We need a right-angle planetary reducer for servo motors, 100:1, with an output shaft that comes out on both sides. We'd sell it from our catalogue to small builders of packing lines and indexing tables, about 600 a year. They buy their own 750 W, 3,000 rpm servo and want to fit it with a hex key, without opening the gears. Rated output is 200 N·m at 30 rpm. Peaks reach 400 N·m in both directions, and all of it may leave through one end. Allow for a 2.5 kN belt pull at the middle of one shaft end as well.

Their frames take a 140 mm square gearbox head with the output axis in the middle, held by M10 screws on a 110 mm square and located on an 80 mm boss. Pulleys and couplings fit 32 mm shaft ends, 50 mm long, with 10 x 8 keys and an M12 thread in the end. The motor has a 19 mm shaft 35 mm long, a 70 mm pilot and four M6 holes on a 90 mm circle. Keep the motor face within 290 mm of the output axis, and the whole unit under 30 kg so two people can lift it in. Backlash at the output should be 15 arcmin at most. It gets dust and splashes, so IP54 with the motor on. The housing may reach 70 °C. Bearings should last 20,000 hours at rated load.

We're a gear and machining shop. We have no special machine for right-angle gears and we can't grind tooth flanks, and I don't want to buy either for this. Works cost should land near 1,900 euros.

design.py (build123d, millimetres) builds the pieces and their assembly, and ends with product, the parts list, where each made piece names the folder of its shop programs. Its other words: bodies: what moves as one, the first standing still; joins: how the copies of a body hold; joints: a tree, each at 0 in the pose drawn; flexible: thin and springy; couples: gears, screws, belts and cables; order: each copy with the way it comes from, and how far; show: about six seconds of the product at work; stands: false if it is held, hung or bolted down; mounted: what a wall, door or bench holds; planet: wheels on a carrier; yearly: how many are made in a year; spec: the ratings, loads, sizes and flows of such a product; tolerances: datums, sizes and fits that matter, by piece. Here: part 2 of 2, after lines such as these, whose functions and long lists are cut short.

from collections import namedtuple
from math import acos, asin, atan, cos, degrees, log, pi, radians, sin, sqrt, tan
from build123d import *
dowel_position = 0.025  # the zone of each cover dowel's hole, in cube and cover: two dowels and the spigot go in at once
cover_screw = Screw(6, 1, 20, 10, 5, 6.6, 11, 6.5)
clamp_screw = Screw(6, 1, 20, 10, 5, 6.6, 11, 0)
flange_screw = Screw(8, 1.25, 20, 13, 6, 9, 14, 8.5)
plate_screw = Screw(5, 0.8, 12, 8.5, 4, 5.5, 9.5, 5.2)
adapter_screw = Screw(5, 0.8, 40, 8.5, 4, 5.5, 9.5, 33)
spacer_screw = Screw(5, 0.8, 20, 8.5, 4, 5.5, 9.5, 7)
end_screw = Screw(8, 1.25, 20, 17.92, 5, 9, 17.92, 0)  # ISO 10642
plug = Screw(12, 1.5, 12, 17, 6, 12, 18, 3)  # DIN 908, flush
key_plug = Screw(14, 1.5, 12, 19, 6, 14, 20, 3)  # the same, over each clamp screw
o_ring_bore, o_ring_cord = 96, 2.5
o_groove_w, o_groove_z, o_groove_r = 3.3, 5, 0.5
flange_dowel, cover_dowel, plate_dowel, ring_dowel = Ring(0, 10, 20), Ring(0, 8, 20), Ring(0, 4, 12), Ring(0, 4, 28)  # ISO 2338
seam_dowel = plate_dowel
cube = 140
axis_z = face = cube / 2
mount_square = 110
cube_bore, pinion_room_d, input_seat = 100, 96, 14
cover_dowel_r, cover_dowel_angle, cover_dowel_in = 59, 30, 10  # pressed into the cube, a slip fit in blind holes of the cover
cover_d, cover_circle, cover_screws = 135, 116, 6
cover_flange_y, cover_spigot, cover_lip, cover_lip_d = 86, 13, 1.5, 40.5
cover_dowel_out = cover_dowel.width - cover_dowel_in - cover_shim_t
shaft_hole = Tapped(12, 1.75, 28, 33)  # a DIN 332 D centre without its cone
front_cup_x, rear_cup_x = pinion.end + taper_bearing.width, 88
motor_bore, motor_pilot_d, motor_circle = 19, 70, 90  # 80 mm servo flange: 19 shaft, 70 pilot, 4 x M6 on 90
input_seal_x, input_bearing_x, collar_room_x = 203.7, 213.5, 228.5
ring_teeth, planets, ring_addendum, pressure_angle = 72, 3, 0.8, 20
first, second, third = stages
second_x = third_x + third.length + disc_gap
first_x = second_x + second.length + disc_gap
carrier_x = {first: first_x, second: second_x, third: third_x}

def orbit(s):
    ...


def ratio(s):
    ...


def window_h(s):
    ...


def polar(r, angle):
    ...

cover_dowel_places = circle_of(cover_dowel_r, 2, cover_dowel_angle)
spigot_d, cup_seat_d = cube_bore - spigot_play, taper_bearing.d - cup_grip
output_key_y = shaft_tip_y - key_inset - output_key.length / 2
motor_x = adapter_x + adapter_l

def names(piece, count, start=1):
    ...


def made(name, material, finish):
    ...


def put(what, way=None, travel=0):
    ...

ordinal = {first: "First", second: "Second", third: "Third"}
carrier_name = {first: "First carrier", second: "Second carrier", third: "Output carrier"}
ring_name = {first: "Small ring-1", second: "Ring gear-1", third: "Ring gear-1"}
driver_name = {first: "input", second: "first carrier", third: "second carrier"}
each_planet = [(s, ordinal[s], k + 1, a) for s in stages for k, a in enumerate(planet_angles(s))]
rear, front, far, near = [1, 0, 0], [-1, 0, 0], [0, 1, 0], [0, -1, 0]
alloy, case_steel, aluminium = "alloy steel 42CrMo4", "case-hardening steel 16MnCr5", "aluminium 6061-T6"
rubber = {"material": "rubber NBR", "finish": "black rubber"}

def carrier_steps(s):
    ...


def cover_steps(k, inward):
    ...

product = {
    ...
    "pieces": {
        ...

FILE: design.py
        **{name: piece for s, n in ordinal.items() for name, piece in (
            made(carrier_name[s], alloy, "steel") | made(f"{n} sun", case_steel, "steel") | made(f"{n} planet", case_steel, "steel")
            | made(f"{n} pin", "bearing steel 100Cr6", "steel") | made(f"{n} washer", "spring steel", "steel")
            | {f"{n} needle cage": {"bought": "needle roller bearing cage K{}x{}x{}".format(*s.cage), "material": "steel", "finish": "steel", "grams": {first: 4, second: 6, third: 16}[s]}}).items()},
        "Bearing cup": {"bought": "tapered roller bearing 32008 40x68x19", "material": "steel", "finish": "steel", "grams": 90},
        "Bearing cone": {"bought": "tapered roller bearing 32008 40x68x19", "material": "steel", "finish": "steel", "grams": 185},
        "Input bearing outer": {"bought": "ball bearing 6906-2RS C3 30x47x9", "material": "steel", "finish": "steel", "grams": 32},
        "Input bearing inner": {"bought": "ball bearing 6906-2RS C3 30x47x9", "material": "steel", "finish": "steel", "grams": 18},
        "Output seal": {"bought": "radial shaft lip seal NBR 40x55x7", "grams": 14, **rubber},
        "Middle seal": {"bought": "radial shaft lip seal NBR 60x75x8", "grams": 22, **rubber},
        "Input seal": {"bought": "radial shaft lip seal NBR 25x47x6", "grams": 12, **rubber},
        "O-ring": {"bought": f"ORING {o_ring_bore}x{o_ring_cord}", **rubber},
        "Bore circlip": {"bought": "circlip DIN 472 47x1.75", "material": "spring steel", "finish": "blackened steel", "flexible": True},
        "Hub circlip": {"bought": "circlip DIN 471 30x1.5", "material": "spring steel", "finish": "blackened steel", "flexible": True},
        "Output key": {"bought": "parallel key DIN 6885 A 10x8x45", "material": "steel C45", "finish": "steel"},
        "Wheel key": {"bought": "parallel key DIN 6885-3 A 12x6x32", "material": "steel C45", "finish": "steel"},
        "Pinion key": {"bought": "parallel key DIN 6885 AB 10x8x22", "material": "steel C45", "finish": "steel"},
        **{name: {"bought": f"screw plug DIN 908 M{p.d}x{p.pitch} with captive seal", "material": "steel", "finish": "zinc steel",
                  "threads": [{"male": True, "d": p.d, "pitch": p.pitch, "from": [0, 0, 0], "to": [0, 0, -p.length]}]} for name, p in (("Fill plug", plug), ("Key plug", key_plug))},
        **{name: {"bought": f"ISO4762 M{s.d}x{s.length}", "finish": "zinc steel"} for name, s in (("Cover screw", cover_screw), ("Clamp screw", clamp_screw), ("Flange screw", flange_screw), ("Plate screw", plate_screw), ("Adapter screw", adapter_screw), ("Spacer screw", spacer_screw))},
        "End screw": {"bought": f"ISO10642 M{end_screw.d}x{end_screw.length}"},
        **{name: {"bought": f"ISO2338 {d.d}x{d.width}"} for name, d in (("Flange dowel", flange_dowel), ("Cover dowel", cover_dowel), ("Seam dowel", seam_dowel), ("Plate dowel", plate_dowel), ("Ring dowel", ring_dowel))},
    },
    # Thrust discs, planet washers and needle cages float in the grease; each is listed with the body that it lies on
    "bodies": {
        "housing": ["Cube-1"],
        "input": ["Input hub-1", "First sun-1", "Input bearing inner-1", "Hub circlip-1", *names("Clamp screw", 2)],
        "first carrier": ["First carrier-1", "Second sun-1", "Thrust disc-2", *names("First pin", 3)],
        "second carrier": ["Second carrier-1", "Third sun-1", "Thrust disc-1", *names("Second pin", 3)],
        "output carrier": ["Output carrier-1", "Bevel pinion-1", *names("Pinion key", 2), "End washer-1", *names("End screw", 2), "End shim-1", *names("Bearing cone", 2, 3), *names("Third pin", 3)],
        "output": ["Output shaft-1", "Bevel wheel-1", *names("Wheel key", 2), *names("Output key", 2), *names("Bearing cone", 2)],
        **{f"{n.lower()} planet {k}": [f"{n} planet-{k}", f"{n} needle cage-{k}", f"{n} washer-{k}", f"{n} washer-{k + planets}"] for s, n, k, a in each_planet},
    },
    # The seam, plate and ring dowels need no join: each is shut in at both ends
    "joins": [[a, b, "press"] for a, b in [
        *[(f"{n} pin-{k}", f"{carrier_name[s]}-1") for s, n, k, a in each_planet],
        ("First sun-1", "Input hub-1"), ("Second sun-1", "First carrier-1"), ("Third sun-1", "Second carrier-1"),
        ("Bevel pinion-1", "Output carrier-1"), ("Bevel wheel-1", "Output shaft-1"), ("Ring gear-1", "Body-1"),
        *[(key, "Output shaft-1") for key in names("Output key", 2) + names("Wheel key", 2)], *[(key, "Output carrier-1") for key in names("Pinion key", 2)],
        *zip(names("Bearing cone", 4), ["Output shaft-1"] * 2 + ["Output carrier-1"] * 2), *zip(names("Bearing cup", 4), ["Cover-1", "Cover-2", "Body-1", "Body-1"]),
        ("Input bearing inner-1", "Input hub-1"), ("Input bearing outer-1", "Adapter-1"),
        ("Output seal-1", "Cover-1"), ("Output seal-2", "Cover-2"), ("Middle seal-1", "Body-1"), ("Input seal-1", "Adapter-1"),
        *[(dowel, "Cube-1") for dowel in names("Flange dowel", 2) + names("Cover dowel", 4)]]],
    "joints": [
        *[{"name": name, "type": "hinge", "on": "housing", "moves": name, "at": [x, 0, axis_z], "axis": rear}
          for name, x in (("input", input_bearing_x), ("first carrier", first_x), ("second carrier", second_x), ("output carrier", rear_cup_x))],
        {"name": "output", "type": "hinge", "on": "housing", "moves": "output", "at": [0, 0, axis_z], "axis": far},
        *[{"name": f"{n.lower()} planet {k}", "type": "hinge", "on": carrier_name[s].lower(), "moves": f"{n.lower()} planet {k}",
           "at": [carrier_x[s] + s.plate + window_h(s) / 2, polar(orbit(s), a)[0], axis_z + polar(orbit(s), a)[1]], "axis": rear} for s, n, k, a in each_planet],
    ],
    "couples": [
        *[{"follows": carrier_name[s].lower(), "drive": driver_name[s], "ratio": 1 / ratio(s), "between": [f"{n} planet-1", f"{n} sun-1"], "planet": True} for s, n in ordinal.items()],
        *[{"follows": f"{n.lower()} planet {k}", "drive": carrier_name[s].lower(), "ratio": -ring_teeth / s.planet, "between": [f"{n} planet-{k}", ring_name[s]], "planet": True} for s, n, k, a in each_planet],
        {"follows": "output", "drive": "output carrier", "ratio": -1, "between": ["Bevel wheel-1", "Bevel pinion-1"]},
    ],
    # The planetary stages and the pinion's bearings are greased for life as they go in; the cube takes 0.3 kg of EP 0 grease through its plug
    # The pinion is first pressed on until a little end play is left; that play and the gap under the end washer give the end shim
    "order": [
        put("Cube-1"), put(names("Flange dowel", 2), rear, 25), put(names("Cover dowel", 2), far, 25), put(names("Cover dowel", 2, 3), near, 25), put("Flange shim-1", rear, 20),
        {"group": "output carrier", "steps": [*carrier_steps(third), put("Bearing cone-4", front, 80)]},
        {"group": "body", "steps": [
            put("Body-1"), put("Ring gear-1", rear, 75), put(names("Seam dowel", 2), rear, 25), put("Bearing cup-3", front, 35), put("Bearing cup-4", rear, 100),
            put("@output carrier", rear, 150), put("Bearing cone-3", front, 50), put("Middle seal-1", front, 30), put(names("Pinion key", 2), front, 30), put("Bevel pinion-1", front, 35),
            put("End shim-1", front, 15), put("End washer-1", front, 15), put(names("End screw", 2), front, 25), put("O-ring-3", front, 45)]},
        put("@body", rear, 60), put(names("Flange screw", 4), rear, 130),
        {"group": "output shaft", "steps": [put("Output shaft-1"), put("Wheel key-1", front, 15), put("Wheel key-2", rear, 15), put("Bevel wheel-1", far, 125), put("Bearing cone-1", far, 90)]},
        {"put": ["@output shaft"], "path": [[-3, 9, 0], [0, 215, 0]]},
        put("Bearing cone-2", near, 90),
        {"group": "far cover", "steps": cover_steps(1, near)}, put("Cover shim-1", far, 85), put("@far cover", far, 95), put(names("Cover screw", cover_screws), far, 35),
        {"group": "near cover", "steps": cover_steps(2, far)}, put("Cover shim-2", near, 85), put("@near cover", near, 95), put(names("Cover screw", cover_screws, cover_screws + 1), near, 35),
        {"group": "second carrier", "steps": [*carrier_steps(second), put("Third sun-1", front, 20), put("Thrust disc-1", front, 40)]},
        put("@second carrier", rear, 70),
        put("Plate dowel-1", rear, 20), put("Step plate-1", rear, 20), put(names("Plate screw", 8), rear, 25), put("Ring dowel-1", rear, 20), put("Small ring-1", rear, 35),
        {"group": "first carrier", "steps": [*carrier_steps(first), put("Second sun-1", front, 20), put("Thrust disc-2", front, 30)]},
        put("@first carrier", rear, 60),
        {"group": "adapter", "steps": [
            put("Adapter-1"), put(["Input bearing outer-1", "Input bearing inner-1"], rear, 50), put("Bore circlip-1", rear, 40), put("Input hub-1", rear, 60), put("Hub circlip-1", front, 20),
            put("Input seal-1", front, 15), put("First sun-1", front, 20), put("Clamp screw-1", far, 60), put("Clamp screw-2", near, 60), put("Thrust disc-3", front, 25)]},
        put("@adapter", rear, 35), put(names("Adapter screw", 4), rear, 80),
        put("Spacer plate-1", far, 85), put(names("Spacer screw", 2), far, 35),
        put(names("Output key", 2), front, 15), put("Fill plug-1", front, 20), put("Key plug-1", far, 25), put("Key plug-2", near, 25),
    ],
    "show": [{"move": {"input": 360}, "seconds": 1.5, "steady": True}, {"move": {"input": 36000}, "seconds": 4.5, "steady": True}],
    "stands": False, "mounted": ["Cube-1"],
    # Each pair of cover dowel holes is drilled and reamed in one set-up, from the probed bore or spigot; the seam holes are reamed at assembly
    "tolerances": {
        name: {"datums": [seat, register, holes[0]], "features": [{"at": at, "size": "H7", "position": dowel_position} for at in holes]}
        for name, seat, register, holes in (
            ("Cube", [0, -face, cover_circle / 2], [0, cover_spigot / 2 - face, cube_bore / 2],
             [[x, way * (face - cover_dowel_in / 2), -way * y] for way in (-1, 1) for x, y in cover_dowel_places]),
            ("Cover", [0, cover_circle / 2, 0], [0, spigot_d / 2, -2 * o_groove_z], [[x, y, cover_dowel_out / 2] for x, y in cover_dowel_places]))} | {"together": [["Body", "Ring gear"]]},
    "spec": {
        "size": [face + motor_x, None, cube],
        "grams": 22500,
        "ip": 54,  # of the gear rooms; the room of the collar is open until motor and key plugs are on
        # A 750 W servo gives 2.4 N m at 3000 rpm: 200 N m at 30 rpm on the output; its drive must limit the peak to 400 N m there
        # Backlash at the output is 13 arcmin as drawn, and 15 at most
        "work": [{"drive": "input", "by": "motor", "out": "output", "travel": 3.6, "newtons": 200000, "rated": 2400}],
        "loads": [{"joint": "output", "newton_metres": 400}, {"on": "Output shaft-1", "newtons": 2500, "way": [0, 0, -1], "at": [0, -output_key_y, axis_z]}],
        "mates": [["Adapter-1", f"PCD {motor_circle}"], ["Cube-1", f"holes {mount_square}"], ["Output shaft-1", f"M{shaft_hole.d}"]],
    },
}
